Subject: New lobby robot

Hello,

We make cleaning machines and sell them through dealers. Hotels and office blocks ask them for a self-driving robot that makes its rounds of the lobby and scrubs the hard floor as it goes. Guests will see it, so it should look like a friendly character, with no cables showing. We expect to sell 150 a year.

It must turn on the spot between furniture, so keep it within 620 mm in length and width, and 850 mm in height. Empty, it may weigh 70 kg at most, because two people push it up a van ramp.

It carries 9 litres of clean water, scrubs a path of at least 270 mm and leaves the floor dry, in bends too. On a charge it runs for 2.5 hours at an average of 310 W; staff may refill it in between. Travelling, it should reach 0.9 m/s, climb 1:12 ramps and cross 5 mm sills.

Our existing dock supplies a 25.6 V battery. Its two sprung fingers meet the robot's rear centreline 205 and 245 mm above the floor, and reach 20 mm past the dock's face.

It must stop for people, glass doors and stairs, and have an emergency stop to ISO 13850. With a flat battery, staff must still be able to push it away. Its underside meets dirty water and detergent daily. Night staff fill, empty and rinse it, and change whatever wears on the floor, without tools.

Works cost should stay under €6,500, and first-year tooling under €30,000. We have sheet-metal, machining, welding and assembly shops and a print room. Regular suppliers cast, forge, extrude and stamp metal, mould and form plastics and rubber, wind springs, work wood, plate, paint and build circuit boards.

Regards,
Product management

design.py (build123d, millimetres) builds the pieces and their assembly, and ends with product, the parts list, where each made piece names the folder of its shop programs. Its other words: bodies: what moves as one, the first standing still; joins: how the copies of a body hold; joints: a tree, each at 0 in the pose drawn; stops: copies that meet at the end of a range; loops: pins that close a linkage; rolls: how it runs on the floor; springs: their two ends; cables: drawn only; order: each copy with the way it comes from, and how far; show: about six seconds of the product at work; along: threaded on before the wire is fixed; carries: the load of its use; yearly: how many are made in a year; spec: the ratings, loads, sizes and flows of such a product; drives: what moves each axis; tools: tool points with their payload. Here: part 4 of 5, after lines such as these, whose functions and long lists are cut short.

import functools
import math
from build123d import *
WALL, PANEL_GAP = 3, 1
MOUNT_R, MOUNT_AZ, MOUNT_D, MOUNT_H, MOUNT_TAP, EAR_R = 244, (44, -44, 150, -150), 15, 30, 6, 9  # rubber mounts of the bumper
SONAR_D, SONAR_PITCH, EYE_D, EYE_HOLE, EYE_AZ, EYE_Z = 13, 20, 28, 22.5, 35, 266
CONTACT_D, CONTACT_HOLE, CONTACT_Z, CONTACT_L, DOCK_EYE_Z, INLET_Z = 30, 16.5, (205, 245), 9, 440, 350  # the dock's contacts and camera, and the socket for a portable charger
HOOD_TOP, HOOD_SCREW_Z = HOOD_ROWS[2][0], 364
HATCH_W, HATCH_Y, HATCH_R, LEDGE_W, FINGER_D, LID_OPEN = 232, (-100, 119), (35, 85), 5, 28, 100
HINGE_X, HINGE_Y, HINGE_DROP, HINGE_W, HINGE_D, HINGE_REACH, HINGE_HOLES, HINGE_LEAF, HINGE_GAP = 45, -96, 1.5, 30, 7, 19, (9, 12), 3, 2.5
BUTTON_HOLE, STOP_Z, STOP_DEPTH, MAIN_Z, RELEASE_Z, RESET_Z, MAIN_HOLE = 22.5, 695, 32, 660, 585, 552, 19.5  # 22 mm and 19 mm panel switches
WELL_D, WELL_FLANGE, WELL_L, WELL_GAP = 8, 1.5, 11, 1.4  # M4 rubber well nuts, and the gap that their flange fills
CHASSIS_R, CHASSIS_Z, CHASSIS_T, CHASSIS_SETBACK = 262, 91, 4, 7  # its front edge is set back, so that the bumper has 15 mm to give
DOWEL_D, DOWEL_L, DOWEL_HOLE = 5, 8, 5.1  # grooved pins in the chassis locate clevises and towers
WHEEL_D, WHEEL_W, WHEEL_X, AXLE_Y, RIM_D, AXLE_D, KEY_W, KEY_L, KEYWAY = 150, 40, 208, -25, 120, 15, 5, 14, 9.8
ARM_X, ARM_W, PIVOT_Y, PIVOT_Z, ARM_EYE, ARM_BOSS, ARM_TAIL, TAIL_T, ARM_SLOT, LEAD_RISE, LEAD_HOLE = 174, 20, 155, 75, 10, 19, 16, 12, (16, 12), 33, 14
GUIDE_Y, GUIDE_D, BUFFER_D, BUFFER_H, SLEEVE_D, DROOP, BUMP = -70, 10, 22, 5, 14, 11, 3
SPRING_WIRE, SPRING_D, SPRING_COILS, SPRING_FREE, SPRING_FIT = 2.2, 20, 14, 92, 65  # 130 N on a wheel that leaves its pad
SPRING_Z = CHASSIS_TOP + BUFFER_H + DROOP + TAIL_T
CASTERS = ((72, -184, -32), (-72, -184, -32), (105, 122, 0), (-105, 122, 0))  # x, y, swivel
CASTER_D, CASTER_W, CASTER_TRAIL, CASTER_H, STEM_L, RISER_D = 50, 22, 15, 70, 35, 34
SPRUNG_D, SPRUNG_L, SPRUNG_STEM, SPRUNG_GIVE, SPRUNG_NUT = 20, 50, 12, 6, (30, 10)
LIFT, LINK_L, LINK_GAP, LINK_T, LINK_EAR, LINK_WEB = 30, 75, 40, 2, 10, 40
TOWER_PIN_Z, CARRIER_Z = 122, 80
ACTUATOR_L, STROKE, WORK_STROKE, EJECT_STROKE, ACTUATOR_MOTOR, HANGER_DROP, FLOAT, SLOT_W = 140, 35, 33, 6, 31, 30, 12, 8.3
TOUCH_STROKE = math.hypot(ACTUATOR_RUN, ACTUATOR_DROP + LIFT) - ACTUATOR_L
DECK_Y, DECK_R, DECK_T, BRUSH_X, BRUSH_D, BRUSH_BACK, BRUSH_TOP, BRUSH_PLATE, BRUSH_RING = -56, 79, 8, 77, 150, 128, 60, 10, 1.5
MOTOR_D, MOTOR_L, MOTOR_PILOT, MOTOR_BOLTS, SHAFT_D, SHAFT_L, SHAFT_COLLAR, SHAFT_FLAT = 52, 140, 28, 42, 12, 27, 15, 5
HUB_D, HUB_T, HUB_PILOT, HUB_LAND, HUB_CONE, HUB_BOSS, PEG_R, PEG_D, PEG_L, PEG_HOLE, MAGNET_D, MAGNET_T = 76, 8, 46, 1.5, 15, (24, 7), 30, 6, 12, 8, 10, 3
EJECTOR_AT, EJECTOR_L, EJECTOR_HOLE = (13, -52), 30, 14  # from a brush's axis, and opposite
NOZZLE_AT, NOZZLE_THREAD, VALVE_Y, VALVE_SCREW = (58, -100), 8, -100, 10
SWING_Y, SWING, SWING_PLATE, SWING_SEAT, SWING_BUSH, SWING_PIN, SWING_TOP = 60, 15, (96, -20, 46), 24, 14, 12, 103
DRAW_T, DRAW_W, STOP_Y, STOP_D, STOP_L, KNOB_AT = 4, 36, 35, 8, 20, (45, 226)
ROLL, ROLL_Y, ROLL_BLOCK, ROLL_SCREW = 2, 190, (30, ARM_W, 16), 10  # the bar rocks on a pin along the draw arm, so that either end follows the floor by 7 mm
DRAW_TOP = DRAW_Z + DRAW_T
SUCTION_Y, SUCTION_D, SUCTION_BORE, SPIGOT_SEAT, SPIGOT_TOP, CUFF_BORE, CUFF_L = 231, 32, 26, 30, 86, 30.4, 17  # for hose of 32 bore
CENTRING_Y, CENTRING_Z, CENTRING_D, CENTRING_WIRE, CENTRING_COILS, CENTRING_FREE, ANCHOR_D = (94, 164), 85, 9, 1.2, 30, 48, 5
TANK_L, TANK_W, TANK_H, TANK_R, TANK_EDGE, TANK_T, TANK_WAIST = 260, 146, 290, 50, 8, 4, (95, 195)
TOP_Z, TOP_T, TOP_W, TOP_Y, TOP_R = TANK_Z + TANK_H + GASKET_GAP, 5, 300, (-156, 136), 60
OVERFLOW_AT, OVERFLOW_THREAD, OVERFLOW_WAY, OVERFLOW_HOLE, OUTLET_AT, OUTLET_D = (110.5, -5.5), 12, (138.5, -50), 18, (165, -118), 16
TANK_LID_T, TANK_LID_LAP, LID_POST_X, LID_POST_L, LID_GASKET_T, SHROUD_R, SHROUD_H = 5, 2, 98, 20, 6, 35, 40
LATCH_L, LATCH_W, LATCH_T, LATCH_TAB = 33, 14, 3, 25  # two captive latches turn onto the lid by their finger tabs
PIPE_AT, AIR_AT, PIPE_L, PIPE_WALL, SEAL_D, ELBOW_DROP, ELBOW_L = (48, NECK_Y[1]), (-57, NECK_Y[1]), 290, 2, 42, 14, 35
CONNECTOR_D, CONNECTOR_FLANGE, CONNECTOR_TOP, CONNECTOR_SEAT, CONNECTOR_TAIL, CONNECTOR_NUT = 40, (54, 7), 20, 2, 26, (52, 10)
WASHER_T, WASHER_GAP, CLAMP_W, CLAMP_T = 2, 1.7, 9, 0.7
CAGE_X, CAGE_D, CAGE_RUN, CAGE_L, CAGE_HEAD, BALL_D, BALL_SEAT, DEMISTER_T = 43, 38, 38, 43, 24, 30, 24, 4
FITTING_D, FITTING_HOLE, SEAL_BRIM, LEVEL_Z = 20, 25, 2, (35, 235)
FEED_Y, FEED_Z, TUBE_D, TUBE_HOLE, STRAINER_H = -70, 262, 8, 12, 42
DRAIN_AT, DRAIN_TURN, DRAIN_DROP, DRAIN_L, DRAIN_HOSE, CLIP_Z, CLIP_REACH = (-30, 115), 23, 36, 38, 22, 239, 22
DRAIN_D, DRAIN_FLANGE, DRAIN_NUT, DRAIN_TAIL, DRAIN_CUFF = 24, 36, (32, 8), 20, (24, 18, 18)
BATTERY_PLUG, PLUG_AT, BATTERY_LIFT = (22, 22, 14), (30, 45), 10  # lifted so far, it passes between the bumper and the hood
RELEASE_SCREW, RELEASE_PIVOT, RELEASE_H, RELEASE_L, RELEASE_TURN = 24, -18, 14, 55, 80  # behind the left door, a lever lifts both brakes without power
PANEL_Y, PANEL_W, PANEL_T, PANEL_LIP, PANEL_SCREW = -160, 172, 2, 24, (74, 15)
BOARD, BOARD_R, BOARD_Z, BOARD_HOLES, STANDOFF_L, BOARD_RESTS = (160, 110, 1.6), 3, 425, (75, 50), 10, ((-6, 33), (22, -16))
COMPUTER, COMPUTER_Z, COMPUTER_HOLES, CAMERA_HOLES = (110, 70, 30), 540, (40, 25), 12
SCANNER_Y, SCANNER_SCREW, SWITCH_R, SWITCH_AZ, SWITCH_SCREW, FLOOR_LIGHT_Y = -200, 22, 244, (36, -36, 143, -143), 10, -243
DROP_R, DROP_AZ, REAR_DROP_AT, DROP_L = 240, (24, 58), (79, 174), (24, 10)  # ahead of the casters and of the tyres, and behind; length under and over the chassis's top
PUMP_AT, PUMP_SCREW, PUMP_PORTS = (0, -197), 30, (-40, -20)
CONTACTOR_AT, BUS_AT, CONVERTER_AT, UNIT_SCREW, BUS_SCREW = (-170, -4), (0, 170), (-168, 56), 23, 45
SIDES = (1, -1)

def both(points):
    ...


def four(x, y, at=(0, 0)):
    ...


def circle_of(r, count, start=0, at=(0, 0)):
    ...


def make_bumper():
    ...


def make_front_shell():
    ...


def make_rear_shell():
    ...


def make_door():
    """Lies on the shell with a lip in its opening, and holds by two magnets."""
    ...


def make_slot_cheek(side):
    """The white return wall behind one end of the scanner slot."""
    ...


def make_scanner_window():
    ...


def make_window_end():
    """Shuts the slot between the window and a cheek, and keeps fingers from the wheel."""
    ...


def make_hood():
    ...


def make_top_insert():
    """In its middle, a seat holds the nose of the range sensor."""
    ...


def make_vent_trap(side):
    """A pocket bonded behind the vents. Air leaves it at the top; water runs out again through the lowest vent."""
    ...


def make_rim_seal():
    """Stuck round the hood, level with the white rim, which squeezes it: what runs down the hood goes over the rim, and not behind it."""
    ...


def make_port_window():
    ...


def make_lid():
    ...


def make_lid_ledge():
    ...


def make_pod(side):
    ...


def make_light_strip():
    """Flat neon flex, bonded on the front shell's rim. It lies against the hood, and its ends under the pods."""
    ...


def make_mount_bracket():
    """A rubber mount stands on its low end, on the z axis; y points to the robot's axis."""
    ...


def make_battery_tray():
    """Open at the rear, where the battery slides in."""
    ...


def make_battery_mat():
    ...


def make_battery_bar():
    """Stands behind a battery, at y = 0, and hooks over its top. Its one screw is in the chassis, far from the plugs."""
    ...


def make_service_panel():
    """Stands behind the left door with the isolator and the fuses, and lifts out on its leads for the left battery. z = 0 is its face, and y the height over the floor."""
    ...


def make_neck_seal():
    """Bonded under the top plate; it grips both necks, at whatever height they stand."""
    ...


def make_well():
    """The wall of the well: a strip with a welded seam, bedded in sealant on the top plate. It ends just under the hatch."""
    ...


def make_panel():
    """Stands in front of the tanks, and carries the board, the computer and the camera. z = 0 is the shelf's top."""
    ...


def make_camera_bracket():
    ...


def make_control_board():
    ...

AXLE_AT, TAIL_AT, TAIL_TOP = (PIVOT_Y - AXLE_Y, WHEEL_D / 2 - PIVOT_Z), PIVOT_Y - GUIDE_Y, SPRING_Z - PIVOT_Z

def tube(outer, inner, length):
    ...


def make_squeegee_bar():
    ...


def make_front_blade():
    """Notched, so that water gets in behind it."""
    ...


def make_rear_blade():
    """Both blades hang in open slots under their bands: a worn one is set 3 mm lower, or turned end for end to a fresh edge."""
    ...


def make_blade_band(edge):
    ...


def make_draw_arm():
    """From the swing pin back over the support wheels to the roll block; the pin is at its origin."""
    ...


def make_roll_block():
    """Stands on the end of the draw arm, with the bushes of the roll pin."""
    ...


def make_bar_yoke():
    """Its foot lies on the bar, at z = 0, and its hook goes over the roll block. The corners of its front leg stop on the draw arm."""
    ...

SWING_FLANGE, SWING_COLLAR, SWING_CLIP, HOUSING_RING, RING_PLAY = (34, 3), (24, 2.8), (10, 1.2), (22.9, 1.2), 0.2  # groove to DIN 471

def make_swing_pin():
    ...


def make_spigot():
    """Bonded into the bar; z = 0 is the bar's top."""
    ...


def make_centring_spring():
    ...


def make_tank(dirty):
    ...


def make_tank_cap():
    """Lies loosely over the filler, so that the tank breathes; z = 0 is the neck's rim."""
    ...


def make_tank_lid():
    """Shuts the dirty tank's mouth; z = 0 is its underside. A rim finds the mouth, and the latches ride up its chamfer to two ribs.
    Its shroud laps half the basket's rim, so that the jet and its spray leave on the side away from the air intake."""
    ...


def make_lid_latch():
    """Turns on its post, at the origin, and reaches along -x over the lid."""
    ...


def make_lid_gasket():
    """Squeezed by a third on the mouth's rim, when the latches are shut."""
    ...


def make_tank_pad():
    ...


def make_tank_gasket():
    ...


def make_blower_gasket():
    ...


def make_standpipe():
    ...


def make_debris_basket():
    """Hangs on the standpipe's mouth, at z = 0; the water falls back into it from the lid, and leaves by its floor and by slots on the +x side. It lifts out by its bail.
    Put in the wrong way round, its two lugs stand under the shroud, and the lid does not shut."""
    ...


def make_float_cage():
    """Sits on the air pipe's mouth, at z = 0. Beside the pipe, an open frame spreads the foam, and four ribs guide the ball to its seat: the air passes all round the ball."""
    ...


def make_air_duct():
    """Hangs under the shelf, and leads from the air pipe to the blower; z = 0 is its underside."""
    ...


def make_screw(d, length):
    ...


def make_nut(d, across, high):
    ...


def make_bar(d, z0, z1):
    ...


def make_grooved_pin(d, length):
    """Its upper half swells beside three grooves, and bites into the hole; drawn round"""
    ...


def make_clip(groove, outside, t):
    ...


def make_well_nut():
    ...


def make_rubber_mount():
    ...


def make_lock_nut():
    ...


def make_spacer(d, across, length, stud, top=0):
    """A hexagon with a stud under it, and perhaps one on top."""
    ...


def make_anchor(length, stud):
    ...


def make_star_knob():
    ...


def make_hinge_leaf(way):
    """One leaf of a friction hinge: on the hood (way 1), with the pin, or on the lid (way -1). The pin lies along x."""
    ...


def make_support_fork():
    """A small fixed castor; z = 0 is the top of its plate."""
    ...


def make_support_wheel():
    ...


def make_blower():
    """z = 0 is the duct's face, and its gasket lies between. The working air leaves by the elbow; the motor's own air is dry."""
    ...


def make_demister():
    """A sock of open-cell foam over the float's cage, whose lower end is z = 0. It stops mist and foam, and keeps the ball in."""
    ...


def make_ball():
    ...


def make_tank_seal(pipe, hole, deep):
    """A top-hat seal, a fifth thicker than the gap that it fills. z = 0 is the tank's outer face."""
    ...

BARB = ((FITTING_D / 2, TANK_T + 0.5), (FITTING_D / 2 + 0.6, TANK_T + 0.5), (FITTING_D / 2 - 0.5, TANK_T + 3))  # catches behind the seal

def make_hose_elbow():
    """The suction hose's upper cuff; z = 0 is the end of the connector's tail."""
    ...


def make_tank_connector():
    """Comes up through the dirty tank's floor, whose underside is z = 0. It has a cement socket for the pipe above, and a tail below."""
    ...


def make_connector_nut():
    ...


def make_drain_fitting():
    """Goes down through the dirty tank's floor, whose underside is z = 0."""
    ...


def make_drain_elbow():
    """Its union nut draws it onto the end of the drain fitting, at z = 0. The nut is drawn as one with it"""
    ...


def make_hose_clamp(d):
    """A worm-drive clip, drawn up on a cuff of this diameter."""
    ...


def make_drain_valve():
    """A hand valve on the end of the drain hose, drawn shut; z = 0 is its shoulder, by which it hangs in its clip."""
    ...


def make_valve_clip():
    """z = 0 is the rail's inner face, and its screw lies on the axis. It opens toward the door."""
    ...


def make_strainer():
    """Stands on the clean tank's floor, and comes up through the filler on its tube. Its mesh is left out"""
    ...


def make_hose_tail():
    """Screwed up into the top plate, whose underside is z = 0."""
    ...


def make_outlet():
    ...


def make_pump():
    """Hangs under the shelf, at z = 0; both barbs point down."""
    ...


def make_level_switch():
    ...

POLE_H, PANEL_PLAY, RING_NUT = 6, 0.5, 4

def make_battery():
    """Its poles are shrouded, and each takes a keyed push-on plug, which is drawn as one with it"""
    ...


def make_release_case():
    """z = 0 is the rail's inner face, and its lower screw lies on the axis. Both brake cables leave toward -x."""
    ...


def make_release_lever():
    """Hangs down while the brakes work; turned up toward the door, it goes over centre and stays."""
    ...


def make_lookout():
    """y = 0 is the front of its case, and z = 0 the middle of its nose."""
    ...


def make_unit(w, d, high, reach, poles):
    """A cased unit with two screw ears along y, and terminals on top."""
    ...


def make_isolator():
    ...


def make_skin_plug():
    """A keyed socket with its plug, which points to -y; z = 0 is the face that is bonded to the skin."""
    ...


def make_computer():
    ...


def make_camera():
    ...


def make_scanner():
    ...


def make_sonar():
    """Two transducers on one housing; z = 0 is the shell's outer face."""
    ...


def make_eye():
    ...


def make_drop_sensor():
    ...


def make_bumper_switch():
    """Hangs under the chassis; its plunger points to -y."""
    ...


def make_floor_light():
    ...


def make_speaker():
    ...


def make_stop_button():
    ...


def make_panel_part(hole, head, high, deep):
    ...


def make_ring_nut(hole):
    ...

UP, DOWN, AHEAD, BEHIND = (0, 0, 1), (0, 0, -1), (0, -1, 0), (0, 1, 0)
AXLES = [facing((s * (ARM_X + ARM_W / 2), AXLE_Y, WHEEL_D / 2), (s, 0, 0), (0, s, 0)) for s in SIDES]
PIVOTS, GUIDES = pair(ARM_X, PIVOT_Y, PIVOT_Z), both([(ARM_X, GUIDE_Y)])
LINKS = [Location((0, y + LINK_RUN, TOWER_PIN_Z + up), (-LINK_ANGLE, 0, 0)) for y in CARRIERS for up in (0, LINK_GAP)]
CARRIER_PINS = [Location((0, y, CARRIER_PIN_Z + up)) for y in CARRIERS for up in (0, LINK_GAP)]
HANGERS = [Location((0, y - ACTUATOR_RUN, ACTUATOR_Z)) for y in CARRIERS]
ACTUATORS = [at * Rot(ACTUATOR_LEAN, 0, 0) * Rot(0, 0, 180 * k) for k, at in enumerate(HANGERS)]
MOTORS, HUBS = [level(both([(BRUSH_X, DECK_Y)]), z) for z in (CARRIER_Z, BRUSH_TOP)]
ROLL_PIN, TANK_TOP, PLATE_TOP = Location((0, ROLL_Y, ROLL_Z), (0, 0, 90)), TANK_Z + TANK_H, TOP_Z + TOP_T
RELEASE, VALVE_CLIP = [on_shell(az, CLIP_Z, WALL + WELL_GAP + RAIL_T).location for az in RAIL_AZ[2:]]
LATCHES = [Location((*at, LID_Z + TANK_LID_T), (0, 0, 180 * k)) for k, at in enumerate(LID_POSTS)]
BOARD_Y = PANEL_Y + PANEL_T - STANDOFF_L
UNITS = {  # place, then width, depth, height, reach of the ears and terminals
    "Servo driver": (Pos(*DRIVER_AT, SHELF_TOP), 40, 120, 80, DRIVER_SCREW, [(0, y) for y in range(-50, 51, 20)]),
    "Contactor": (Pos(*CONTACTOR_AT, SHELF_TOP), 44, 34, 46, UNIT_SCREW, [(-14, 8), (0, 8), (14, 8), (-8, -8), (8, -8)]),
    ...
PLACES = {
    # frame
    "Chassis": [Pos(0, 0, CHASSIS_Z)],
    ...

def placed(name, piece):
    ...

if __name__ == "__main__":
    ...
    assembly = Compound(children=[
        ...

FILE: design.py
        *placed("Stop pin", make_grooved_pin(STOP_D, STOP_L)),  # Stop pin
        *placed("Swing pin", make_swing_pin()),  # Swing pin
        *placed("Swing clip", make_clip(SWING_CLIP[0], 20, SWING_CLIP[1])),  # Swing clip
        *placed("Swing screw", make_screw(6, 16)),  # Swing screw
        *placed("Draw arm", make_draw_arm()),  # Draw arm
        *placed("Roll block", make_roll_block()),  # Roll block
        *placed("Block screw", make_screw(4, 12)),  # Block screw
        *placed("Bar yoke", make_bar_yoke()),  # Bar yoke
        *placed("Short anchor", make_anchor(CENTRING_Z + 4 - CARRIER_Z, 6)),  # Short anchor
        *placed("Long anchor", make_anchor(CENTRING_Z + 4 - DRAW_TOP, 4)),  # Long anchor
        *placed("Centring spring", make_centring_spring()),  # Centring spring
        *placed("Squeegee bar", make_squeegee_bar()),  # Squeegee bar
        *placed("Front blade", make_front_blade()),  # Front blade
        *placed("Rear blade", make_rear_blade()),  # Rear blade
        *placed("Front band", make_blade_band("front")),  # Front band
        *placed("Rear band", make_blade_band("rear")),  # Rear band
        *placed("Blade screw", make_screw(4, 10)),  # Blade screw
        *placed("Star knob", make_star_knob()),  # Star knob
        *placed("Support fork", make_support_fork()),  # Support fork
        *placed("Support wheel", make_support_wheel()),  # Support wheel
        *placed("Support screw", make_screw(4, 6)),  # Support screw
        *placed("Spigot", make_spigot()),  # Spigot
        *placed("Hose cuff", tube(SUCTION_D + 6, CUFF_BORE, CUFF_L)),  # Hose cuff
        *placed("Hose elbow", make_hose_elbow()),  # Hose elbow
        *placed("Elbow clamp", make_hose_clamp(SUCTION_D + 5)),  # Elbow clamp
        *placed("Clean tank", make_tank(False)),  # Clean tank
        *placed("Dirty tank", make_tank(True)),  # Dirty tank
        *placed("Tank pad", make_tank_pad()),  # Tank pad
        *placed("Tank gasket", make_tank_gasket()),  # Tank gasket
        *placed("Neck seal", make_neck_seal()),  # Neck seal
        *placed("Well", make_well()),  # Well
        *placed("Hose tail", make_hose_tail()),  # Hose tail
        *placed("Tank cap", make_tank_cap()),  # Tank cap
        *placed("Tank lid", make_tank_lid()),  # Tank lid
        *placed("Lid gasket", make_lid_gasket()),  # Lid gasket
        *placed("Lid post", make_spacer(5, 8, LID_POST_L, TOP_T, 12)),  # Lid post
        *placed("Lid latch", make_lid_latch()),  # Lid latch
        *placed("Latch washer", tube(10, 5.3, 1)),  # Latch washer
        *placed("Latch nut", make_lock_nut()),  # Latch nut
        *placed("Level switch", make_level_switch()),  # Level switch
        *placed("Fitting seal", make_tank_seal(FITTING_D, FITTING_HOLE, BARB[0][1])),  # Fitting seal
        *placed("Tube seal", make_tank_seal(TUBE_D, TUBE_HOLE, BARB[0][1])),  # Tube seal
        *placed("Pipe seal", make_tank_seal(SUCTION_D, SEAL_D, 12)),  # Pipe seal
        *placed("Tank connector", make_tank_connector()),  # Tank connector
        *placed("Connector gasket", tube(CONNECTOR_FLANGE[0], CONNECTOR_D, WASHER_T)),  # Connector gasket
        *placed("Connector nut", make_connector_nut()),  # Connector nut
        *placed("Standpipe", make_standpipe()),  # Standpipe
        *placed("Debris basket", make_debris_basket()),  # Debris basket
        *placed("Float cage", make_float_cage()),  # Float cage
        *placed("Float ball", make_ball()),  # Float ball
        *placed("Demister", make_demister()),  # Demister
        *placed("Air duct", make_air_duct()),  # Air duct
        *placed("Blower gasket", make_blower_gasket()),  # Blower gasket
        *placed("Blower", make_blower()),  # Blower
        *placed("Blower screw", make_screw(4, 45)),  # Blower screw
        *placed("Strainer", make_strainer()),  # Strainer
        *placed("Drain fitting", make_drain_fitting()),  # Drain fitting
        *placed("Drain gasket", tube(DRAIN_FLANGE, DRAIN_D, WASHER_T)),  # Drain gasket
        *placed("Drain nut", make_nut(DRAIN_D, *DRAIN_NUT)),  # Drain nut
        *placed("Drain elbow", make_drain_elbow()),  # Drain elbow
        *placed("Drain cuff", tube(*DRAIN_CUFF)),  # Drain cuff
        *placed("Drain clamp", make_hose_clamp(DRAIN_CUFF[0])),  # Drain clamp
        *placed("Drain valve", make_drain_valve()),  # Drain valve
        *placed("Valve clip", make_valve_clip()),  # Valve clip
        *placed("Clip screw", make_screw(4, 8)),  # Clip screw
        *placed("Drain outlet", make_outlet()),  # Drain outlet
        *placed("Pump", make_pump()),  # Pump
        *placed("Pump screw", make_screw(4, 12)),  # Pump screw
        *placed("Battery tray", make_battery_tray()),  # Battery tray
        *placed("Tray screw", make_screw(4, 6)),  # Tray screw
        *placed("Battery mat", make_battery_mat()),  # Battery mat
        *placed("Battery", make_battery()),  # Battery
        *placed("Battery bar", make_battery_bar()),  # Battery bar
        *placed("Bar screw", make_screw(6, 8)),  # Bar screw
        *placed("Release case", make_release_case()),  # Release case
        *placed("Release lever", make_release_lever()),  # Release lever
        *placed("Release screw", make_screw(4, 8)),  # Release screw
        *placed("Service panel", make_service_panel()),  # Service panel
        *placed("Service screw", make_screw(4, 8)),  # Service screw
        *placed("Isolator", make_isolator()),  # Isolator
        *placed("Fuse block", make_unit(40, 34, 22, UNIT_SCREW, [])),  # Fuse block
        *placed("Servo driver", make_unit(*UNITS["Servo driver"][1:])),  # Servo driver
        *placed("Contactor", make_unit(*UNITS["Contactor"][1:])),  # Contactor
        *placed("Converter", make_unit(*UNITS["Converter"][1:])),  # Converter
        *placed("Charge diode", make_unit(*UNITS["Charge diode"][1:])),  # Charge diode
        *placed("Ground bus", make_unit(*UNITS["Ground bus"][1:])),  # Ground bus
        *placed("Unit screw", make_screw(4, 8)),  # Unit screw
        *placed("Panel", make_panel()),  # Panel
        *placed("Panel screw", make_screw(4, 6)),  # Panel screw
        *placed("Standoff", tube(4.2, 3, STANDOFF_L)),  # Standoff
        *placed("Board support", make_bar(6, 0, PANEL_Y - BOARD_Y)),  # Board support
        *placed("Control board", make_control_board()),  # Control board
        *placed("Board screw", make_screw(3, 6)),  # Board screw
        *placed("Computer", make_computer()),  # Computer
        *placed("Computer screw", make_screw(4, 8)),  # Computer screw
        *placed("Camera bracket", make_camera_bracket()),  # Camera bracket
        *placed("Bracket screw", make_screw(4, 8)),  # Bracket screw
        *placed("Bracket nut", make_nut(4, 7, 3.2)),  # Bracket nut
        *placed("Camera", make_camera()),  # Camera
        *placed("Camera screw", make_screw(3, 8)),  # Camera screw
        *placed("Lookout", make_lookout()),  # Lookout
        *placed("Scanner", make_scanner()),  # Scanner
        *placed("Scanner screw", make_screw(4, 12)),  # Scanner screw
        *placed("Drop sensor", make_drop_sensor()),  # Drop sensor
        *placed("Bumper switch", make_bumper_switch()),  # Bumper switch
        *placed("Switch screw", make_screw(3, 10)),  # Switch screw
        *placed("Floor light", make_floor_light()),  # Floor light
        *placed("Sonar", make_sonar()),  # Sonar
        *placed("Eye", make_eye()),  # Eye
        *placed("Dock camera", make_eye()),  # Dock camera
        *placed("Charging socket", make_panel_part(EYE_HOLE, EYE_D, 8, 18)),  # Charging socket
        *placed("Eye nut", make_ring_nut(EYE_HOLE)),  # Eye nut
        *placed("Charging contact", make_panel_part(CONTACT_HOLE, CONTACT_D, 3, CONTACT_L)),  # Charging contact
        *placed("Contact nut", make_ring_nut(CONTACT_HOLE)),  # Contact nut

        *placed("Stop button", make_stop_button()),  # Stop button
        *placed("Button nut", make_ring_nut(BUTTON_HOLE)),  # Button nut
        *placed("Main switch", make_panel_part(MAIN_HOLE, 22, 3, 30)),  # Main switch
        *placed("Brake switch", make_panel_part(MAIN_HOLE, 22, 3, 26)),  # Brake switch
        *placed("Reset button", make_panel_part(MAIN_HOLE, 22, 3, 26)),  # Reset button
        *placed("Switch nut", make_ring_nut(MAIN_HOLE)),  # Switch nut
        *placed("Speaker", make_speaker()),  # Speaker
        *placed("Skin plug", make_skin_plug()),  # Skin plug
        *placed("Bumper", make_bumper()),  # Bumper
        *placed("Mount bracket", make_mount_bracket()),  # Mount bracket
        *placed("Mount bracket screw", make_screw(4, 6)),  # Mount bracket screw
        *placed("Rubber mount", make_rubber_mount()),  # Rubber mount
        *placed("Mount screw", make_screw(4, 8)),  # Mount screw
        *placed("Hood", make_hood()),  # Hood
        *placed("Top insert", make_top_insert()),  # Top insert
        *placed("Left trap", make_vent_trap(1)),  # Left trap
        *placed("Right trap", make_vent_trap(-1)),  # Right trap
        *placed("Rim seal", make_rim_seal()),  # Rim seal
        *placed("Port window", make_port_window()),  # Port window
        *placed("Lid ledge", make_lid_ledge()),  # Lid ledge
        *placed("Lid", make_lid()),  # Lid
        *placed("Hood leaf", make_hinge_leaf(1)),  # Hood leaf
        *placed("Lid leaf", make_hinge_leaf(-1)),  # Lid leaf
        *placed("Hinge screw", make_screw(3, 6)),  # Hinge screw
        *placed("Hood screw", make_screw(4, 16)),  # Hood screw
        *placed("Front shell", make_front_shell()),  # Front shell
        *placed("Left cheek", make_slot_cheek(1)),  # Left cheek
        *placed("Right cheek", make_slot_cheek(-1)),  # Right cheek
        *placed("Scanner window", make_scanner_window()),  # Scanner window
        *placed("Window end", make_window_end()),  # Window end
        *placed("Rear shell", make_rear_shell()),  # Rear shell
        *placed("Door", make_door()),  # Door
        *placed("Door magnet", make_bar(MAGNET_D, 0, MAGNET_T)),  # Door magnet
        *placed("Well nut", make_well_nut()),  # Well nut
        *placed("Shell screw", make_screw(4, 16)),  # Shell screw
        *placed("Left pod", make_pod(1)),  # Left pod
        *placed("Right pod", make_pod(-1)),  # Right pod
        *placed("Pod screw", make_screw(4, 16)),  # Pod screw
        *placed("Light strip", make_light_strip()),  # Light strip
    ])


# ---------------------------------------------------------------- pieces
def made(material, finish, *threads, **more):
    return {"material": material, "finish": finish, **({"threads": list(threads)} if threads else {}), **more}


def bought(name, finish, material, grams, *threads, **more):
    return {"bought": name, "finish": finish, "material": material, "grams": grams, **({"threads": list(threads)} if threads else {}), **more}


def thread(d, z0, z1, at=(0, 0), male=False, pitch=None):
    return {"male": male, "d": d, "pitch": pitch or {3: 0.5, 4: 0.7, 5: 0.8, 6: 1, 8: 1.25, 10: 1.5}[d], "from": [*at, z0], "to": [*at, z1]}


def taps(d, z0, z1, places):
    return [thread(d, z0, z1, at) for at in places]


def ring_nut(hole):
    return bought(f"ring nut M{hole - PANEL_PLAY:g} x 1", "black plastic", "PA6", 2, thread(hole - PANEL_PLAY, 0, RING_NUT, pitch=1))


def barrel(hole, deep):
    return thread(hole - PANEL_PLAY, 0, -deep, male=True, pitch=1)


STEEL, STAINLESS, ALUMINIUM, SHEET_ALUMINIUM, RUBBER = "mild steel S235", "stainless steel 304", "aluminium 6061-T6", "aluminium 5052-H32", "rubber EPDM"
BAR_STEEL, BAR_STAINLESS = "free-cutting steel 11SMnPb30", "stainless steel 303"
GREY, WHITE, BLACK, FRAME = "#65676a paint", "#f2f2f0 paint", "#141416 paint", "#202124 paint"
HUB_MOTOR = "hub servo motor 150 x 40, 24 V 150 W brushless, with Hall sensors, 1024-line encoder, spring brake with a hand release by cable, and sealed bearings"
CASTER = "swivel castor 50 x 22, polyurethane, ball race, stem M10"
SPRUNG = "spring-loaded swivel castor 50 x 22, polyurethane, ball race, cartridge M20 x 1.5, 35 N preload, 6 mm of travel"
BRAKE_LEVER = "over-centre release lever for two Bowden cables"
ACTUATOR = "linear actuator 24 V 20 W, 300 N, stroke 45, 132 between eyes, self-locking screw, adjustable end switches and potentiometer"
GEARMOTOR = "DC gear motor 24 V 60 W, 15:1, 200 rpm"
BRUSH = "disc brush 150, flared nylon bristles on a back of 128, with a moulded-in steel ring for magnets"
SUPPORT = "fixed castor 20 x 10, 27 high, stainless, with a polyurethane wheel"
HINGE = "torque hinge 30 x 38, 0.35 N m, with a stop at 100 deg"
SCREWS = {
    "M3x6": ("Board screw", "Hinge screw"), "M3x8": ("Camera screw",), "M3x10": ("Switch screw",), "M4x6": ("Panel screw", "Tray screw", "Support screw", "Mount bracket screw"),
    "M4x8": ("Rail screw", "Tower screw", "Hanger screw", "Unit screw", "Computer screw", "Mount screw", "Service screw", "Bracket screw", "Clip screw", "Release screw"),
    "M4x10": ("Carrier screw", "Skirt screw", "Blade screw"), "M4x12": ("Pump screw", "Scanner screw", "Block screw"),
    "M4x16": ("Valve screw", "Hood screw", "Shell screw", "Pod screw"), "M4x45": ("Blower screw",), "M5x8": ("Clevis screw",), "M5x16": ("Motor screw",),
    "M6x8": ("Bar screw",), "M6x12": ("Axle screw", "Guide screw"), "M6x16": ("Post screw", "Tie screw", "Swing screw"), "M6x30": ("Handle screw",),
}
STANDARD = {
    **{name: f"ISO7380 {size}" for size, names in SCREWS.items() for name in names},
    "Clevis clip": "DIN6799 6", "Link clip": "DIN6799 6", "Swing clip": "DIN6799 10", "Caster nut": "ISO4032 M10", "Sleeve nut": "ISO4035 M20x1.5",
    "Hub set screw": "ISO4026 M5x8", **dict.fromkeys(("Hub magnet", "Door magnet"), f"MAGNET {MAGNET_D}x{MAGNET_T}"),
    "Standoff": f"STANDOFF M3x{STANDOFF_L}", "Handle nut": "CLINCH M6", "Latch washer": "ISO7089 M5", "Latch nut": "ISO7040 M5", "Bracket nut": "ISO4032 M4",
}
WET = ("Valve screw", "Skirt screw", "Blade screw", "Motor screw", "Carrier screw", "Swing screw", "Support screw", "Hub set screw", "Link clip", "Swing clip", "Clevis screw", "Clevis clip", "Block screw", "Latch washer", "Latch nut")  # stainless
# Every screw and nut in a metal thread gets thread lock, but for the star knobs, the lock nuts, the blades' screws and what passes through ABS.
MADE = {
    "Chassis": made(STEEL, FRAME), "Shelf": made(STEEL, FRAME), "Shell rail": made(STEEL, FRAME), "Battery tray": made(STEEL, FRAME), "Battery bar": made(STEEL, FRAME), "Service panel": made(STEEL, FRAME),
    "Mount bracket": made(STEEL, FRAME),
    **{name: made(ALUMINIUM, "anodised aluminium") for name in ("Swing arm", "Brush hub", "Swing plate", "Swing housing", "Roll block", "Squeegee bar", "Spigot")},
    "Post": made(BAR_STEEL, "zinc steel"), "Tie post": made(BAR_STEEL, "zinc steel"),
    "Caster riser": made(ALUMINIUM, "black anodised aluminium"), **dict.fromkeys(("Top plate", "Panel", "Camera bracket"), made(SHEET_ALUMINIUM, "aluminium")),
    **{name: made(STAINLESS, "stainless steel") for name in ("Clevis", "Tower fork", "Carrier fork", "Hanger cheek", "Link", "Deck plate", "Skirt band", "Draw arm", "Bar yoke", "Front band", "Rear band", "Lid latch")},
    **{name: made(BAR_STAINLESS, "stainless steel") for name in ("Clevis pin", "Link pin", "Spring guide", "Swing pin")},
    **{name: made(RUBBER, "black rubber") for name in ("Buffer", "Ride pad", "Skirt", "Front blade", "Rear blade", "Tank pad", "Neck seal", "Blower gasket", "Battery mat")},
    **dict.fromkeys(("Tank gasket", "Lid gasket"), made("foam", "black rubber")),  # closed-cell EPDM
    "Wheel spring": made("spring steel", "blackened steel"), "Centring spring": made(STAINLESS, "stainless steel"),
    "Clean tank": made("HDPE", "#dfe6ea plastic"), "Dirty tank": made("HDPE", "#8d9296 plastic"), "Tank cap": made("acetal (POM)", "black plastic"), "Standpipe": made("PVC", "grey plastic"),
    **dict.fromkeys(("Debris basket", "Float cage", "Tank lid", "Air duct"), made("PA12", "white plastic")), "Control board": made("FR4", "green plastic"),
    "Bumper": made("ABS", BLACK), "Hood": made("ABS", GREY), "Lid": made("ABS", GREY), "Lid ledge": made("ABS", "black plastic"), "Well": made("ABS", "black plastic"),
    "Front shell": made("ABS", WHITE), "Rear shell": made("ABS", WHITE), "Left cheek": made("PA12", WHITE), "Right cheek": made("PA12", WHITE), "Door": made("PA12", WHITE),
    "Left pod": made("PA12", BLACK), "Right pod": made("PA12", BLACK), "Top insert": made("PA12", BLACK), "Left trap": made("PA12", BLACK), "Right trap": made("PA12", BLACK),
    **dict.fromkeys(("Port window", "Scanner window", "Window end"), made("acrylic", "#101012 plastic")),
}
BOUGHT = {
    "Hub stator": bought(HUB_MOTOR, "steel", "steel", 1500, thread(6, 0.5 - ARM_W, 12 - ARM_W)),
    "Hub rotor": bought(HUB_MOTOR, "aluminium", "aluminium", 850),
    "Tyre": bought(HUB_MOTOR, "black rubber", "polyurethane", 290),
    "Hub cover": bought(HUB_MOTOR, "black plastic", "ABS", 15),
    "Hub peg": bought(f"grooved pin ISO 8745 {PEG_D} x {PEG_L}", "stainless steel", BAR_STAINLESS, 2.6),
    "Stop pin": bought(f"grooved pin ISO 8745 {STOP_D} x {STOP_L}", "stainless steel", BAR_STAINLESS, 8),
    "Dowel": bought(f"grooved pin ISO 8745 {DOWEL_D} x {DOWEL_L}", "stainless steel", BAR_STAINLESS, 1.2),
    "Housing ring": bought("retaining ring DIN 471 24 x 1.2", "stainless steel", "stainless spring steel 301", 2, flexible=True),
    "Axle key": bought("parallel key DIN 6885 A 5 x 5 x 14", "steel", "steel C45", 3),
    **dict.fromkeys(("Axle washer", "Guide washer"), bought("washer DIN 440 R 6.6", "stainless steel", STAINLESS, 5)),
    "Arm bush": bought("flanged polymer plain bush 8 x 10 x 10", "#55585c plastic", "acetal (POM)", 0.6),
    "Link bush": bought("flanged polymer plain bush 8 x 10 x 3", "#55585c plastic", "acetal (POM)", 0.3),
    "Swing bush": bought("flanged polymer plain bush 12 x 14 x 12", "#55585c plastic", "acetal (POM)", 1),
    "Bump sleeve": bought("rubber bump stop for a 10 mm rod", "black rubber", RUBBER, 5),
    "Sprung sleeve": bought(SPRUNG, "zinc steel", "steel", 80, thread(SPRUNG_D, CASTER_H + SPRUNG_GIVE, CASTER_H + SPRUNG_GIVE + SPRUNG_L, male=True, pitch=1.5)),
    "Sprung stem": bought(SPRUNG, "zinc steel", "steel", 110),
    "Sprung fork": bought(SPRUNG, "black plastic", "PA6-GF30", 60),
    "Sprung wheel": bought(SPRUNG, "#2a2b2d plastic", "polyurethane", 50),
    "Caster stem": bought(CASTER, "zinc steel", "steel", 70, thread(10, CASTER_H, CASTER_H + STEM_L, male=True)),
    "Caster fork": bought(CASTER, "black plastic", "PA6-GF30", 60),
    "Caster wheel": bought(CASTER, "#2a2b2d plastic", "polyurethane", 50),
    "Actuator case": bought(ACTUATOR, "aluminium", "aluminium", 520),
    "Actuator rod": bought(ACTUATOR, "chrome", "steel C45", 110),
    "Gearmotor": bought(GEARMOTOR, "blackened steel", "steel", 1250, *taps(5, 0, 10, circle_of(MOTOR_BOLTS / 2, 4, 45))),
    "Gearmotor shaft": bought(GEARMOTOR, "steel", "steel", 75),
    "Brush": bought(BRUSH, "#26282b plastic", "PP", 190),
    "Brush ring": bought(BRUSH, "zinc steel", "steel", 28),
    "Ejector": bought(f"hexagon spacer M4 x {EJECTOR_L} with a stud", "stainless steel", BAR_STAINLESS, 10, thread(4, 0, -6, male=True)),
    "Support fork": bought(SUPPORT, "stainless steel", STAINLESS, 20),
    "Support wheel": bought(SUPPORT, "#2a2b2d plastic", "polyurethane", 4),
    "Water valve": bought("solenoid valve 24 V 5 W, normally shut, barbs for 6 mm tube", "black plastic", "PA6", 120, *taps(4, 0, 10, both([(VALVE_SCREW, 0)]))),
    "Nozzle": bought("elbow nozzle M8 with a barb for 6 mm tube", "white plastic", "acetal (POM)", 5, thread(NOZZLE_THREAD, 0, -DECK_T, male=True)),
    "Short anchor": bought("spring anchor M4 x 9", "stainless steel", STAINLESS, 2, thread(4, 0, -6, male=True)),
    "Long anchor": bought("spring anchor M4 x 24", "stainless steel", STAINLESS, 8, thread(4, 0, -4, male=True)),
    "Star knob": bought("star knob 32 with a stud M6 x 14", "black plastic", "PA6", 14, thread(6, 0, -14, male=True)),
    "Hose cuff": bought("cuff of the suction hose, 32 bore", "black rubber", RUBBER, 8),
    "Hose elbow": bought("elbow cuff of the suction hose, 32 bore", "black rubber", RUBBER, 25),
    "Elbow clamp": bought("worm-drive hose clip DIN 3017 25-40", "stainless steel", STAINLESS, 18),
    "Tank connector": bought("tank connector M40 x 1.5, cement socket 32 and tail 32", "grey plastic", "PVC", 35, thread(CONNECTOR_D, -WASHER_GAP, CONNECTOR_TOP, male=True, pitch=1.5)),
    "Connector gasket": bought("flat gasket 54 x 40 x 2", "black rubber", RUBBER, 2.5),
    "Connector nut": bought("back nut M40 x 1.5", "grey plastic", "PVC", 11, thread(CONNECTOR_D, 0, CONNECTOR_NUT[1], pitch=1.5)),
    "Hose tail": bought("hose tail M12 x 1.5 with a sealed thread, for 10 mm hose", "black plastic", "PA6", 3, thread(OVERFLOW_THREAD, 0, -TOP_T, male=True, pitch=1.5)),
    "Lid post": bought(f"hexagon spacer M5 x {LID_POST_L} with two studs", "stainless steel", BAR_STAINLESS, 9, thread(5, 0, -TOP_T, male=True), thread(5, LID_POST_L, LID_POST_L + 12, male=True)),
    "Level switch": bought("float switch, reed, side mounted, push-in", "white plastic", "PP", 20),
    "Fitting seal": bought("push-in tank seal for a 20 mm fitting", "black rubber", RUBBER, 3),
    "Tube seal": bought("push-in tank seal for 8 mm tube", "black rubber", RUBBER, 1),
    "Pipe seal": bought("push-in tank seal for 32 mm pipe", "black rubber", RUBBER, 14),
    "Float ball": bought(f"thick-walled hollow float ball {BALL_D}, 8 g", "white plastic", "PP", 8, rattles=True),
    "Demister": bought("washable filter sock of open-cell foam, for a cage of 38 x 76", "#2f3133 rubber", "foam", 2),
    "Blower": bought("brushless bypass vacuum blower 24 V 150 W, 10 kPa, with soft start and a discharge elbow for 25 mm hose", "#3a3c40 plastic", "PA6-GF30", 500),
    "Strainer": bought("weighted foot strainer with a barb for 6 mm tube", "stainless steel", STAINLESS, 40),
    "Drain fitting": bought("flanged tank outlet M24 x 1.5", "black plastic", "PP", 8, thread(DRAIN_D, TANK_T + WASHER_GAP, -DRAIN_TAIL, male=True, pitch=1.5)),
    "Drain gasket": bought("flat gasket 36 x 24 x 2", "black rubber", RUBBER, 1.3),
    "Drain nut": bought("back nut M24 x 1.5", "black plastic", "PP", 3, thread(DRAIN_D, 0, DRAIN_NUT[1], pitch=1.5)),
    "Drain elbow": bought("elbow for 18 mm hose, with a sealed union nut M24 x 1.5", "black plastic", "PP", 12, thread(DRAIN_D, 0, 10, pitch=1.5)),
    "Drain cuff": bought("cuff of the drain hose, 18 bore", "black rubber", RUBBER, 4),
    "Drain clamp": bought("worm-drive hose clip DIN 3017 16-27", "stainless steel", STAINLESS, 15),
    "Drain valve": bought("hand ball valve for 18 mm hose", "black plastic", "PP", 30),
    "Valve clip": bought(f"nylon pipe clip {DRAIN_HOSE}", "black plastic", "PA6", 6),
    "Drain outlet": bought(f"push-in rubber outlet for a {OUTLET_D} mm hole and 10 mm hose", "black rubber", RUBBER, 4),
    "Pump": bought("diaphragm pump 24 V 12 W, 0.2 l/min", "black plastic", "PP", 260, *taps(4, 0, -10, both([(PUMP_SCREW, 0)]))),
    "Board support": bought("self-adhesive nylon board support 6 x 8", "white plastic", "PA6", 0.3),
    "Grommet": bought("rubber grommet for a 32 mm hole", "black rubber", RUBBER, 3),
    "Hose grommet": bought(f"rubber grommet for an {OVERFLOW_HOLE} mm hole", "black rubber", RUBBER, 1.5),
    "Lead bush": bought("push-in rubber bush for a 6.5 mm hole", "black rubber", RUBBER, 0.2),
    "Handle": bought("bow handle, 120 between its screws, fixed from the front", "black plastic", "PA6-GF30", 55),
    "Battery": bought("LiFePO4 battery 12.8 V 40 Ah with protection board, thermistor and shrouded poles with keyed 50 A plugs", "#1d2f52 plastic", "ABS", 4900),
    "Release case": bought(BRAKE_LEVER, "black plastic", "PA6-GF30", 25),
    "Release lever": bought(BRAKE_LEVER, "#c0281e plastic", "PA6-GF30", 8),
    "Servo driver": bought("two-channel servo driver 24 V, 2 x 10 A, 25 A peak, CAN, with a logic supply of its own, a quick-stop input, brake outputs and a terminal for their release by hand", "black anodised aluminium", "aluminium", 480),
    "Contactor": bought("contactor 24 V 50 A with coil diode", "black plastic", "PA6", 160),
    "Isolator": bought("battery isolator switch 48 V 100 A, with covered terminals", "#c0281e plastic", "PA6", 110),
    "Fuse block": bought("covered fuse block 32 V with fuses of 40 A, 20 A, 5 A and 3 A", "black plastic", "PA6", 60),
    "Skin plug": bought("keyed, sealed plug and socket 36 V 20 A on an adhesive base", "black plastic", "PA6", 18),
    "Converter": bought("step-down converter 24 V to 12 V, 48 W", "aluminium", "aluminium", 70),
    "Charge diode": bought("ideal diode module 60 V 30 A, two inputs", "black anodised aluminium", "aluminium", 25),
    "Ground bus": bought("bus bar 100 A, five studs, with a shunt in the battery's stud and a charge counter on CAN, 5 V", "black plastic", "PA6", 95),
    "Computer": bought("fanless computer 12 V 15 W with CAN, Ethernet, Wi-Fi, audio and inertial unit", "black anodised aluminium", "aluminium", 380, *taps(4, 0, 8, four(*COMPUTER_HOLES))),
    "Camera": bought("time-of-flight depth camera, USB, 5 V 2 W, 70 x 60 deg, 0.2 to 4 m", "black plastic", "ABS", 40, *taps(3, 0, 8, both([(CAMERA_HOLES, 0)]))),
    "Lookout": bought("sealed time-of-flight range sensor, 8 x 8 zones, USB, 5 V 0.5 W, 45 x 45 deg, to 3 m", "black plastic", "ABS", 5),
    "Scanner": bought("planar laser scanner 12 V 4 W, 270 deg, Ethernet", "black plastic", "PC", 250, *taps(4, 0, 10, both([(SCANNER_SCREW, 0)]))),
    "Drop sensor": bought("infrared drop sensor M12, 5 V, closed while it sees the floor, with an angled plug", "chrome", "brass", 25, thread(12, 0, -DROP_L[0], male=True, pitch=1)),
    "Bumper switch": bought("sealed plunger switch with an adjustable tip, 1 mm to trip, 16 mm of travel", "black plastic", "PA6", 14, *taps(3, 0, -8, both([(SWITCH_SCREW, 0)]))),
    "Floor light": bought("self-adhesive blue LED module 24 V 2 W", "#4f8dff plastic", "PC", 8),
    "Light strip": bought("blue LED neon flex 6 x 12, 24 V 6 W", "#6ea4ff plastic", "PVC", 60),
    "Sonar": bought("ultrasonic range sensor, two transducers, 5 V, CAN", "#3a3c40 plastic", "ABS", 18),
    "Eye": bought("ultrasonic range sensor M22, 5 V, CAN", "#c9ccd0 plastic", "ABS", 12, barrel(EYE_HOLE, 16)),
    "Dock camera": bought("wide-angle USB camera M22, 5 V 1 W", "black plastic", "ABS", 14, barrel(EYE_HOLE, 16)),
    "Charging contact": bought("charging contact M16, 20 A, in an insulating bush", "chrome", "brass", 30, barrel(CONTACT_HOLE, CONTACT_L)),
    "Charging socket": bought("two-pole charging socket M22, 36 V 20 A, with a cap", "black plastic", "PA6", 20, barrel(EYE_HOLE, 12)),
    "Stop button": bought("emergency stop button 22 mm, latching, two channels", "#c0281e plastic", "PA6", 45, barrel(BUTTON_HOLE, 14)),
    "Main switch": bought("latching push switch 19 mm, 36 V 5 A", "chrome", STAINLESS, 20, barrel(MAIN_HOLE, 14)),
    "Brake switch": bought("momentary push switch 19 mm, 36 V 5 A", "chrome", STAINLESS, 18, barrel(MAIN_HOLE, 14)),
    "Reset button": bought("momentary push switch 19 mm, 36 V 5 A", "chrome", STAINLESS, 18, barrel(MAIN_HOLE, 14)),
    "Eye nut": ring_nut(EYE_HOLE), "Contact nut": ring_nut(CONTACT_HOLE), "Button nut": ring_nut(BUTTON_HOLE), "Switch nut": ring_nut(MAIN_HOLE),
    "Speaker": bought("speaker 32 mm, 8 ohm 2 W", "black plastic", "ABS", 10),
    "Rubber mount": bought(f"rubber mount {MOUNT_D} x {MOUNT_H}, 40 Shore A, M4 in both ends", "black rubber", "rubber NR", 9, thread(4, 0, MOUNT_TAP), thread(4, MOUNT_H - MOUNT_TAP, MOUNT_H)),
    "Rim seal": bought("self-adhesive tape of closed-cell EPDM foam, 3 thick", "black rubber", "foam", 5),
    "Well nut": bought("rubber well nut M4", "black rubber", RUBBER, 1, thread(4, WELL_FLANGE, WELL_FLANGE - WELL_L)),
    "Hood leaf": bought(HINGE, "blackened steel", "zinc", 11, *taps(3, HINGE_DROP - WALL, HINGE_DROP - WALL - HINGE_LEAF, both([HINGE_HOLES]))),
    "Lid leaf": bought(HINGE, "blackened steel", "zinc", 9, *taps(3, HINGE_DROP - WALL, HINGE_DROP - WALL - HINGE_LEAF, both([(HINGE_HOLES[0], -HINGE_HOLES[1])]))),
}


# ---------------------------------------------------------------- bodies, joins and joints
def copies(name, *numbers):
    return [f"{name}-{k}" for k in numbers or range(1, len(PLACES[name]) + 1)]


def every(*names):
    return [copy for name in names for copy in copies(name)]


def share(k, of, *names):
    """The k-th of so many equal shares of these pieces' copies."""
    return [copy for name in names for count in [len(PLACES[name]) // of] for copy in copies(name)[k * count : (k + 1) * count]]


def joined(how, small, large):
    """Deals the small copies out evenly among the large ones."""
    return [[copy, large[k * len(large) // len(small)], how] for k, copy in enumerate(small)]


def hinge(name, on, moves, at, axis=(1, 0, 0), **more):
    return {"name": name, "type": "hinge", "on": on, "moves": moves, "at": list(at), "axis": list(axis), **more}


def axis_of(place, way=UP):
    return [round(v, 6) + 0 for v in (place * Pos(way)).position - place.position]


HANDS, LIFTS, CORNERS = ("left", "right"), ("deck", "squeegee"), ("front left", "front right", "rear left", "rear right")
BOUNCE = (-math.degrees(math.asin(DROOP / (TAIL_AT + BUFFER_D / 2))), 0)
LATCH_OPEN = 90 + math.degrees(math.asin((HATCH_W / 2 + PANEL_GAP - LID_POST_X) / math.hypot(LATCH_L, LATCH_W / 2)) - math.atan2(LATCH_W / 2, LATCH_L))  # at the well's wall
# On its rubber mounts the bumper gives 15 mm from the front and 8 from behind or the side, and trips a switch after 2 mm and 25 N; it is listed with the frame
bodies, joints, stops, loops, springs, drives = {"frame": ["Chassis-1"]}, [], [], [], [], []
for k, (hand, s) in enumerate(zip(HANDS, SIDES)):
    arm, wheel, n = f"{hand} arm", f"{hand} wheel", k + 1
    bodies[arm] = share(k, 2, "Swing arm", "Hub stator", "Axle key", "Axle washer", "Axle screw") + share(k, 3, "Arm bush")
    bodies[wheel] = share(k, 2, "Hub rotor", "Tyre", "Hub cover")
    joints += [hinge(f"{hand} suspension", "frame", arm, PIVOTS[k].position, (-1, 0, 0), range=BOUNCE), hinge(wheel, arm, wheel, (s * WHEEL_X, AXLE_Y, WHEEL_D / 2))]
    stops += [{"joint": f"{hand} suspension", "at": at, "between": [f"Swing arm-{n}", f"{stop}-{n}"]} for at, stop in zip(BOUNCE, ("Buffer", "Ride pad"))]
    springs += [{"copy": f"Wheel spring-{n}", "from": [arm, [*GUIDES[k], SPRING_Z]], "to": ["frame", [*GUIDES[k], SPRING_Z + SPRING_FIT]]}]
    drives += [{"joint": wheel, "by": [f"Hub stator-{n}", f"Hub rotor-{n}"], "rated": 6, "peak": 15, "speed": 800, "brake": True}]
for k, corner in enumerate(CORNERS):
    kind, n = ("Sprung", "Caster")[k // 2], k % 2 + 1
    stem, fork, wheel, axle = f"{corner} stem" if k < 2 else "frame", f"{corner} fork", f"{corner} caster", PLACES[f"{kind} wheel"][n - 1]
    bodies[fork], bodies[wheel] = copies(f"{kind} fork", n), copies(f"{kind} wheel", n)
    if k < 2:
        bodies[stem] = copies("Sprung stem", n)
        joints += [{"name": f"{corner} spring", "type": "slide", "on": "frame", "moves": stem, "at": [*CASTERS[k][:2], CHASSIS_Z], "axis": list(UP), "range": [0, SPRUNG_GIVE], "holds_by": "load"}]  # the floor moves it
        stops += [{"joint": f"{corner} spring", "at": at, "between": [f"Sprung stem-{n}", f"Sprung sleeve-{n}"]} for at in (0, SPRUNG_GIVE)]
    joints += [hinge(f"{corner} swivel", stem, fork, (*CASTERS[k][:2], CASTER_H - 10), UP), hinge(wheel, fork, wheel, axle.position, axis_of(axle, (1, 0, 0)))]
for k, lift in enumerate(LIFTS):
    n, (carrier, case, ram, low, high) = k + 1, [f"{lift} {part}" for part in ("carrier", "actuator", "ram", "lower link", "upper link")]
    bodies[low], bodies[high] = [share(2 * k + j, 4, "Link", "Link bush") for j in (0, 1)]
    bodies[carrier] = share(k, 2, "Carrier fork", "Carrier screw") + share(k + 2, 4, "Link pin", "Link clip")
    bodies[case], bodies[ram] = copies("Actuator case", n) + copies("Clevis pin", n + 2) + copies("Clevis clip", n + 2), copies("Actuator rod", n)
    joints += [
        {"name": f"{lift} float", "type": "turn-slide", "on": "frame", "moves": case, "at": list(HANGERS[k].position), "axis": list(UP), "about": [1, 0, 0], "range": {"slide": [0, FLOAT]},
         "after": {f"{lift} lift": TOUCH_STROKE}, "holds_by": "load"},  # the floor moves it
        {"name": f"{lift} lift", "type": "slide", "on": case, "moves": ram, "at": list(HANGERS[k].position), "axis": axis_of(ACTUATORS[k], DOWN), "range": [(-EJECT_STROKE, 0)[k], STROKE], "after": {f"{lift} float.slide": 0}},
        hinge(low, "frame", low, LINKS[2 * k].position),
        hinge(high, "frame", high, LINKS[2 * k + 1].position),
        hinge(f"{lift} level", low, carrier, CARRIER_PINS[2 * k].position),
    ]
    loops += [{"between": [body, carrier], "at": list(CARRIER_PINS[2 * k + 1].position), "axis": [1, 0, 0]} for body in (high, ram)]
    drives += [{"joint": f"{lift} lift", "by": [f"Actuator case-{n}", f"Actuator rod-{n}"], "rated": 300, "peak": 400, "speed": 10, "brake": True}]
    stops += [{"joint": f"{lift} float.slide", "at": at, "between": [f"Clevis pin-{n + 2}", f"Hanger cheek-{2 * n}"]} for at in (0, FLOAT)]
bodies["deck carrier"] += every("Deck plate", "Skirt", "Skirt band", "Skirt screw", "Gearmotor", "Motor screw", "Water valve", "Valve screw", "Nozzle")
for k, hand in enumerate(HANDS):
    brush, disc = f"{hand} brush", f"{hand} disc"
    bodies[brush], bodies[disc] = share(k, 2, "Gearmotor shaft", "Brush hub", "Hub set screw", "Hub peg", "Hub magnet"), share(k, 2, "Brush", "Brush ring")
    joints += [
        hinge(brush, "deck carrier", brush, MOTORS[k].position, UP),
        {"name": disc, "type": "slide", "on": brush, "moves": disc, "at": list(HUBS[k].position), "axis": list(DOWN), "range": [0, LIFT - 10], "loose": True},  # it only sticks to the magnets
    ]
    drives += [{"joint": brush, "by": [f"Gearmotor-{k + 1}", f"Gearmotor shaft-{k + 1}"], "rated": 2.5, "peak": 6, "speed": 1200, "brake": False}]
bodies["squeegee carrier"] += every("Swing plate", "Swing housing", "Housing ring", "Swing bush", "Stop pin", "Short anchor", "Centring spring")
bodies["draw arm"] = every("Swing pin", "Swing clip", "Swing screw", "Draw arm", "Long anchor", "Support fork", "Support screw", "Roll block", "Block screw") + share(2, 3, "Arm bush")
bodies["squeegee"] = every("Bar yoke", "Squeegee bar", "Front blade", "Rear blade", "Front band", "Rear band", "Blade screw", "Star knob", "Spigot", "Hose cuff") + share(4, 5, "Clevis pin", "Clevis clip")
bodies["brake release"] = every("Release lever")
bodies["lid"] = every("Lid", "Lid leaf") + share(1, 2, "Hinge screw")
joints += [
    hinge("squeegee swing", "squeegee carrier", "draw arm", (0, SWING_Y, CARRIER_Z), UP, range=[-SWING, SWING]),
    hinge("squeegee roll", "draw arm", "squeegee", ROLL_PIN.position, BEHIND, range=[-ROLL, ROLL], holds_by="load"),  # the floor moves it
    hinge("brake release", "frame", "brake release", (RELEASE * Pos(0, RELEASE_PIVOT, -RELEASE_H)).position, axis_of(RELEASE), range=[0, RELEASE_TURN], holds_by=every("Release case", "Release lever")),
    hinge("lid", "frame", "lid", (0, HINGE_Y, HOOD_TOP - HINGE_DROP), range=[0, LID_OPEN], holds_by=["Hood leaf-1", "Lid leaf-1"]),
]
for k, hand in enumerate(HANDS):
    bodies[f"{hand} support"] = copies("Support wheel", k + 1)
    joints += [hinge(f"{hand} support", "draw arm", f"{hand} support", PLACES["Support wheel"][k].position)]
    latch, lever = f"{hand} latch", f"Lid latch-{k + 1}"  # its lock nut is drawn up until it turns stiffly
    bodies[latch] = [lever]
    joints += [hinge(latch, "frame", latch, LATCHES[k].position, (0, 0, SIDES[k]), range=[0, LATCH_OPEN], holds_by=[lever, f"Lid post-{k + 1}"])]
    stops += [{"joint": latch, "at": at, "between": [lever, stop]} for at, stop in ((0, "Tank lid-1"), (LATCH_OPEN, "Well-1"))]
stops += [{"joint": "squeegee roll", "at": s * ROLL, "between": ["Bar yoke-1", "Draw arm-1"]} for s in SIDES]
stops += [{"joint": "squeegee swing", "at": -s * SWING, "between": ["Draw arm-1", pin]} for s, pin in zip(SIDES, copies("Stop pin"))]
stops += [{"joint": "lid", "at": 0, "between": ["Lid-1", "Lid ledge-1"]}]
springs += [{"copy": "Centring spring-1", "from": ["squeegee carrier", [0, CENTRING_Y[0] + ANCHOR_D / 2, CENTRING_Z]], "to": ["draw arm", [0, CENTRING_Y[1] - ANCHOR_D / 2, CENTRING_Z]]}]

RAIL_NUTS, TAB_NUTS, POD_NUTS = copies("Well nut")[:8], copies("Well nut")[8:11], copies("Well nut")[11:]
FRONT_SONARS, REAR_SONARS, DOOR_MAGNETS, SHELL_MAGNETS = copies("Sonar")[:5], copies("Sonar")[5:], share(0, 2, "Door magnet"), share(1, 2, "Door magnet")
*SHELF_GROMMETS, EXHAUST_GROMMET = every("Hose grommet", "Grommet")
joins = [join for how, small, large in (
    ("press", every("Arm bush"), every("Swing arm", "Roll block")), ("press", every("Link bush"), every("Link")), ("press", every("Bump sleeve"), every("Spring guide")),
    ("press", every("Hub peg"), every("Brush hub")), ("glue", every("Hub magnet"), every("Brush hub")),
    ("press", every("Swing housing", "Stop pin"), every("Swing plate")), ("press", every("Swing bush"), every("Swing housing")), ("glue", every("Spigot"), every("Squeegee bar")),
    ("press", every("Hose cuff", "Hose elbow"), ["Spigot-1", "Tank connector-1"]), ("press", every("Pipe seal"), ["Tank connector-2"]), ("glue", every("Standpipe"), every("Tank connector")),
    ("press", every("Drain cuff"), every("Drain elbow")), ("clamp", every("Elbow clamp", "Drain clamp"), every("Hose elbow", "Drain cuff")),
    ("rests", every("Debris basket", "Float cage"), every("Standpipe")), ("press", every("Demister"), every("Float cage")), ("rests", every("Tank cap", "Strainer"), every("Clean tank")),
    ("press", every("Level switch"), every("Fitting seal")), ("press", ["Fitting seal-1", "Tube seal-1"], every("Clean tank")),
    ("press", ["Fitting seal-2"], every("Dirty tank")), ("press", every("Pipe seal"), every("Air duct")), ("glue", every("Blower gasket"), every("Air duct")),
    ("glue", every("Battery mat"), every("Battery tray")), ("glue", every("Tank pad"), every("Shelf")), ("glue", every("Tank gasket", "Neck seal", "Well"), every("Top plate")), ("press", every("Handle nut"), every("Top plate")),
    ("glue", every("Lid gasket"), every("Tank lid")), ("rests", every("Lid gasket"), every("Dirty tank")), ("clamp", every("Drain valve"), every("Valve clip")), ("press", SHELF_GROMMETS + TAB_NUTS, every("Shelf")),
    ("press", every("Drain outlet", "Lead bush", "Dowel") + [EXHAUST_GROMMET], every("Chassis")), ("glue", every("Floor light", "Buffer", "Ride pad"), every("Chassis")),
    ("press", every("Standoff"), every("Panel")), ("glue", every("Board support"), every("Panel")),
    ("press", RAIL_NUTS, every("Shell rail")), ("press", POD_NUTS, every("Hood")), ("glue", every("Lid ledge", "Top insert", "Port window", "Speaker", "Left trap", "Right trap", "Rim seal"), every("Hood")),
    ("glue", every("Lookout"), every("Top insert")),
    ("glue", every("Left cheek", "Right cheek", "Scanner window", "Light strip") + FRONT_SONARS, every("Front shell")), ("glue", every("Window end"), every("Left cheek", "Right cheek")),
    ("glue", every("Skin plug"), every("Hood", "Front shell", "Rear shell")), ("glue", REAR_SONARS + SHELL_MAGNETS, every("Rear shell")),
    ("glue", DOOR_MAGNETS, every("Door")), ("magnet", DOOR_MAGNETS, SHELL_MAGNETS),
) for join in joined(how, small, large)]


# ---------------------------------------------------------------- order of assembly
def put(what, way, travel):
    return [{"put": list(what), "from": list(way), "travel": travel}]


def fit(what, travel=30, way=UP):
    """Each copy comes along an axis of its own, as a screw does."""
    ways = {}
    for copy in what:
        name, number = copy.rsplit("-", 1)
        ways.setdefault(tuple(axis_of(PLACES[name][int(number) - 1], way)), []).append(copy)
    return [step for own, same in ways.items() for step in put(same, own, travel)]


def clip_on(what):
    return fit(what, 20, (-1, 0, 0))


def bench(name, first, steps, way=None, travel=None):
    """Built aside, and then put in as one."""
    return [{"group": name, "steps": [{"put": list(first)}] + steps}] + (put([f"@{name}"], way, travel) if way else [])


def wheel_module(k):
    """Comes up through the chassis with its tail upright, and is turned about its axle into the clevis."""
    own, name = lambda *names: share(k, 2, *names), f"{HANDS[k]} wheel module"
    motor = bench(f"{HANDS[k]} hub motor", own("Hub stator", "Hub rotor", "Tyre", "Hub cover"), fit(own("Axle key"), 80), (SIDES[k], 0, 0), 40)
    module = bench(name, own("Swing arm"), fit(share(k, 3, "Arm bush")) + motor + fit(own("Axle washer")) + fit(own("Axle screw")))
    module += [{**put([f"@{name}"], DOWN, 160)[0], "turn": {"at": list(AXLES[k].position), "axis": [-1, 0, 0], "angle": 45}}]
    spring = [step for name in ("Spring guide", "Bump sleeve", "Wheel spring", "Guide washer") for step in put(own(name), UP, 150)] + fit(copies("Guide screw", k + 1, k + 3), 130)
    return module + fit(copies("Clevis pin", k + 1), 40, DOWN) + clip_on(copies("Clevis clip", k + 1)) + spring


def carrier_fork(k):
    return put(share(k, 2, "Carrier fork"), UP, 40) + fit(share(k, 2, "Carrier screw"), 120)


def sprung_caster(k):
    unit = share(k, 2, "Sprung sleeve", "Sprung stem", "Sprung fork", "Sprung wheel")
    return bench(f"{CORNERS[k]} castor", unit, fit(copies("Sleeve nut", k + 1), 60), DOWN, 60) + fit(copies("Sleeve nut", k + 3), 45)


def linkage(k):
    links = [step for j in (2 * k, 2 * k + 1) for step in bench(f"link {j + 1}", copies("Link", j + 1), fit(share(j, 4, "Link bush")), UP, 110)]
    pins = lambda name: share(k, 4, name) + share(k + 2, 4, name)
    return links + put(share(k, 2, "Actuator case", "Actuator rod"), UP, 60) + fit(pins("Link pin"), 54, DOWN) + clip_on(pins("Link clip"))


def brush_drive(k):
    own = lambda *names: share(k, 2, *names)
    hub = bench(f"{HANDS[k]} hub", own("Brush hub"), put(own("Hub peg"), UP, 30) + put(own("Hub magnet"), DOWN, 20), DOWN, 80)
    return put(own("Gearmotor", "Gearmotor shaft"), UP, 160) + fit(own("Motor screw")) + hub + fit(own("Hub set screw"), 40)

def led(what, *path):
    return [{"put": list(what), "path": [list(move) for move in path]}]


def battery(k):
    """Slides in from the rear between bumper and hood, and is changed the same way, with only the rear shell off."""
    return led(copies("Battery", k + 1), (0, 0, BATTERY_LIFT), (0, 300, 0)) + led(copies("Battery bar", k + 1), (0, 0, 22), (0, 170, 0)) + fit(copies("Bar screw", k + 1))


order = (
    [{"put": every("Chassis")}] + put(every("Post"), UP, 30) + fit(share(0, 2, "Post screw")) + put(every("Caster riser"), DOWN, 30)
    + [step for k in (0, 1) for step in put(share(k, 2, "Caster stem", "Caster fork", "Caster wheel"), DOWN, 50) + sprung_caster(k)] + fit(every("Caster nut", "Dowel"))
    + put(every("Clevis", "Ride pad"), DOWN, 30) + put(every("Buffer", "Tower fork"), UP, 30) + fit(every("Clevis screw", "Tower screw", "Ejector"), 90) + wheel_module(0) + wheel_module(1)
    + put(every("Bumper switch", "Floor light", "Mount bracket"), DOWN, 40) + put(every("Scanner", "Drop sensor", "Drain outlet", "Lead bush") + [EXHAUST_GROMMET], UP, 40) + fit(every("Switch screw", "Scanner screw", "Mount bracket screw"))
    + put(copies("Shell rail", 1, 2) + every("Rubber mount"), UP, 30)
    + bench("rail with lever", ["Shell rail-3"], fit(every("Release case", "Release lever"), 30, DOWN) + fit(every("Release screw")), UP, 30)
    + bench("rail with clip", ["Shell rail-4"], fit(every("Valve clip"), 30, DOWN) + fit(every("Clip screw")), UP, 30) + fit(every("Rail screw") + share(0, 2, "Mount screw"))
    + bench("deck", every("Deck plate"), fit(every("Nozzle")) + put(every("Water valve"), UP, 20) + fit(every("Valve screw")) + carrier_fork(0)
            + put(every("Skirt"), DOWN, 30) + put(every("Skirt band"), UP, 30) + fit(every("Skirt screw")), DOWN, 200) + linkage(0) + brush_drive(0) + brush_drive(1)
    + bench("squeegee", every("Swing plate"), put(every("Swing housing"), DOWN, 40) + carrier_fork(1) + put(every("Housing ring"), UP, 120) + fit(every("Swing bush"), 100) + fit(every("Stop pin", "Short anchor"))
            + bench("draw arm", every("Draw arm"), fit(every("Swing pin", "Long anchor")) + [step for k in (0, 1) for step in put(share(k, 2, "Support fork", "Support wheel"), DOWN, 30)]
                    + bench("roll block", every("Roll block"), fit(share(2, 3, "Arm bush")), UP, 30) + fit(every("Swing screw", "Support screw", "Block screw"))
                    + put(every("Bar yoke"), UP, 40) + fit(["Clevis pin-5"], 40, DOWN) + clip_on(["Clevis clip-5"]), DOWN, 60) + clip_on(every("Swing clip")) + put(every("Centring spring"), UP, 30)
            + bench("bar", every("Squeegee bar"), put(every("Spigot"), UP, 30) + put(every("Front blade"), AHEAD, 90) + put(every("Front band"), AHEAD, 90)
                    + put(every("Rear blade"), BEHIND, 110) + put(every("Rear band"), BEHIND, 110) + fit(every("Blade screw")), DOWN, 50)
            + fit(every("Star knob", "Hose cuff")), DOWN, 200) + linkage(1)
    + put(every("Battery tray"), UP, 280) + fit(every("Tray screw")) + put(every("Battery mat"), UP, 280)
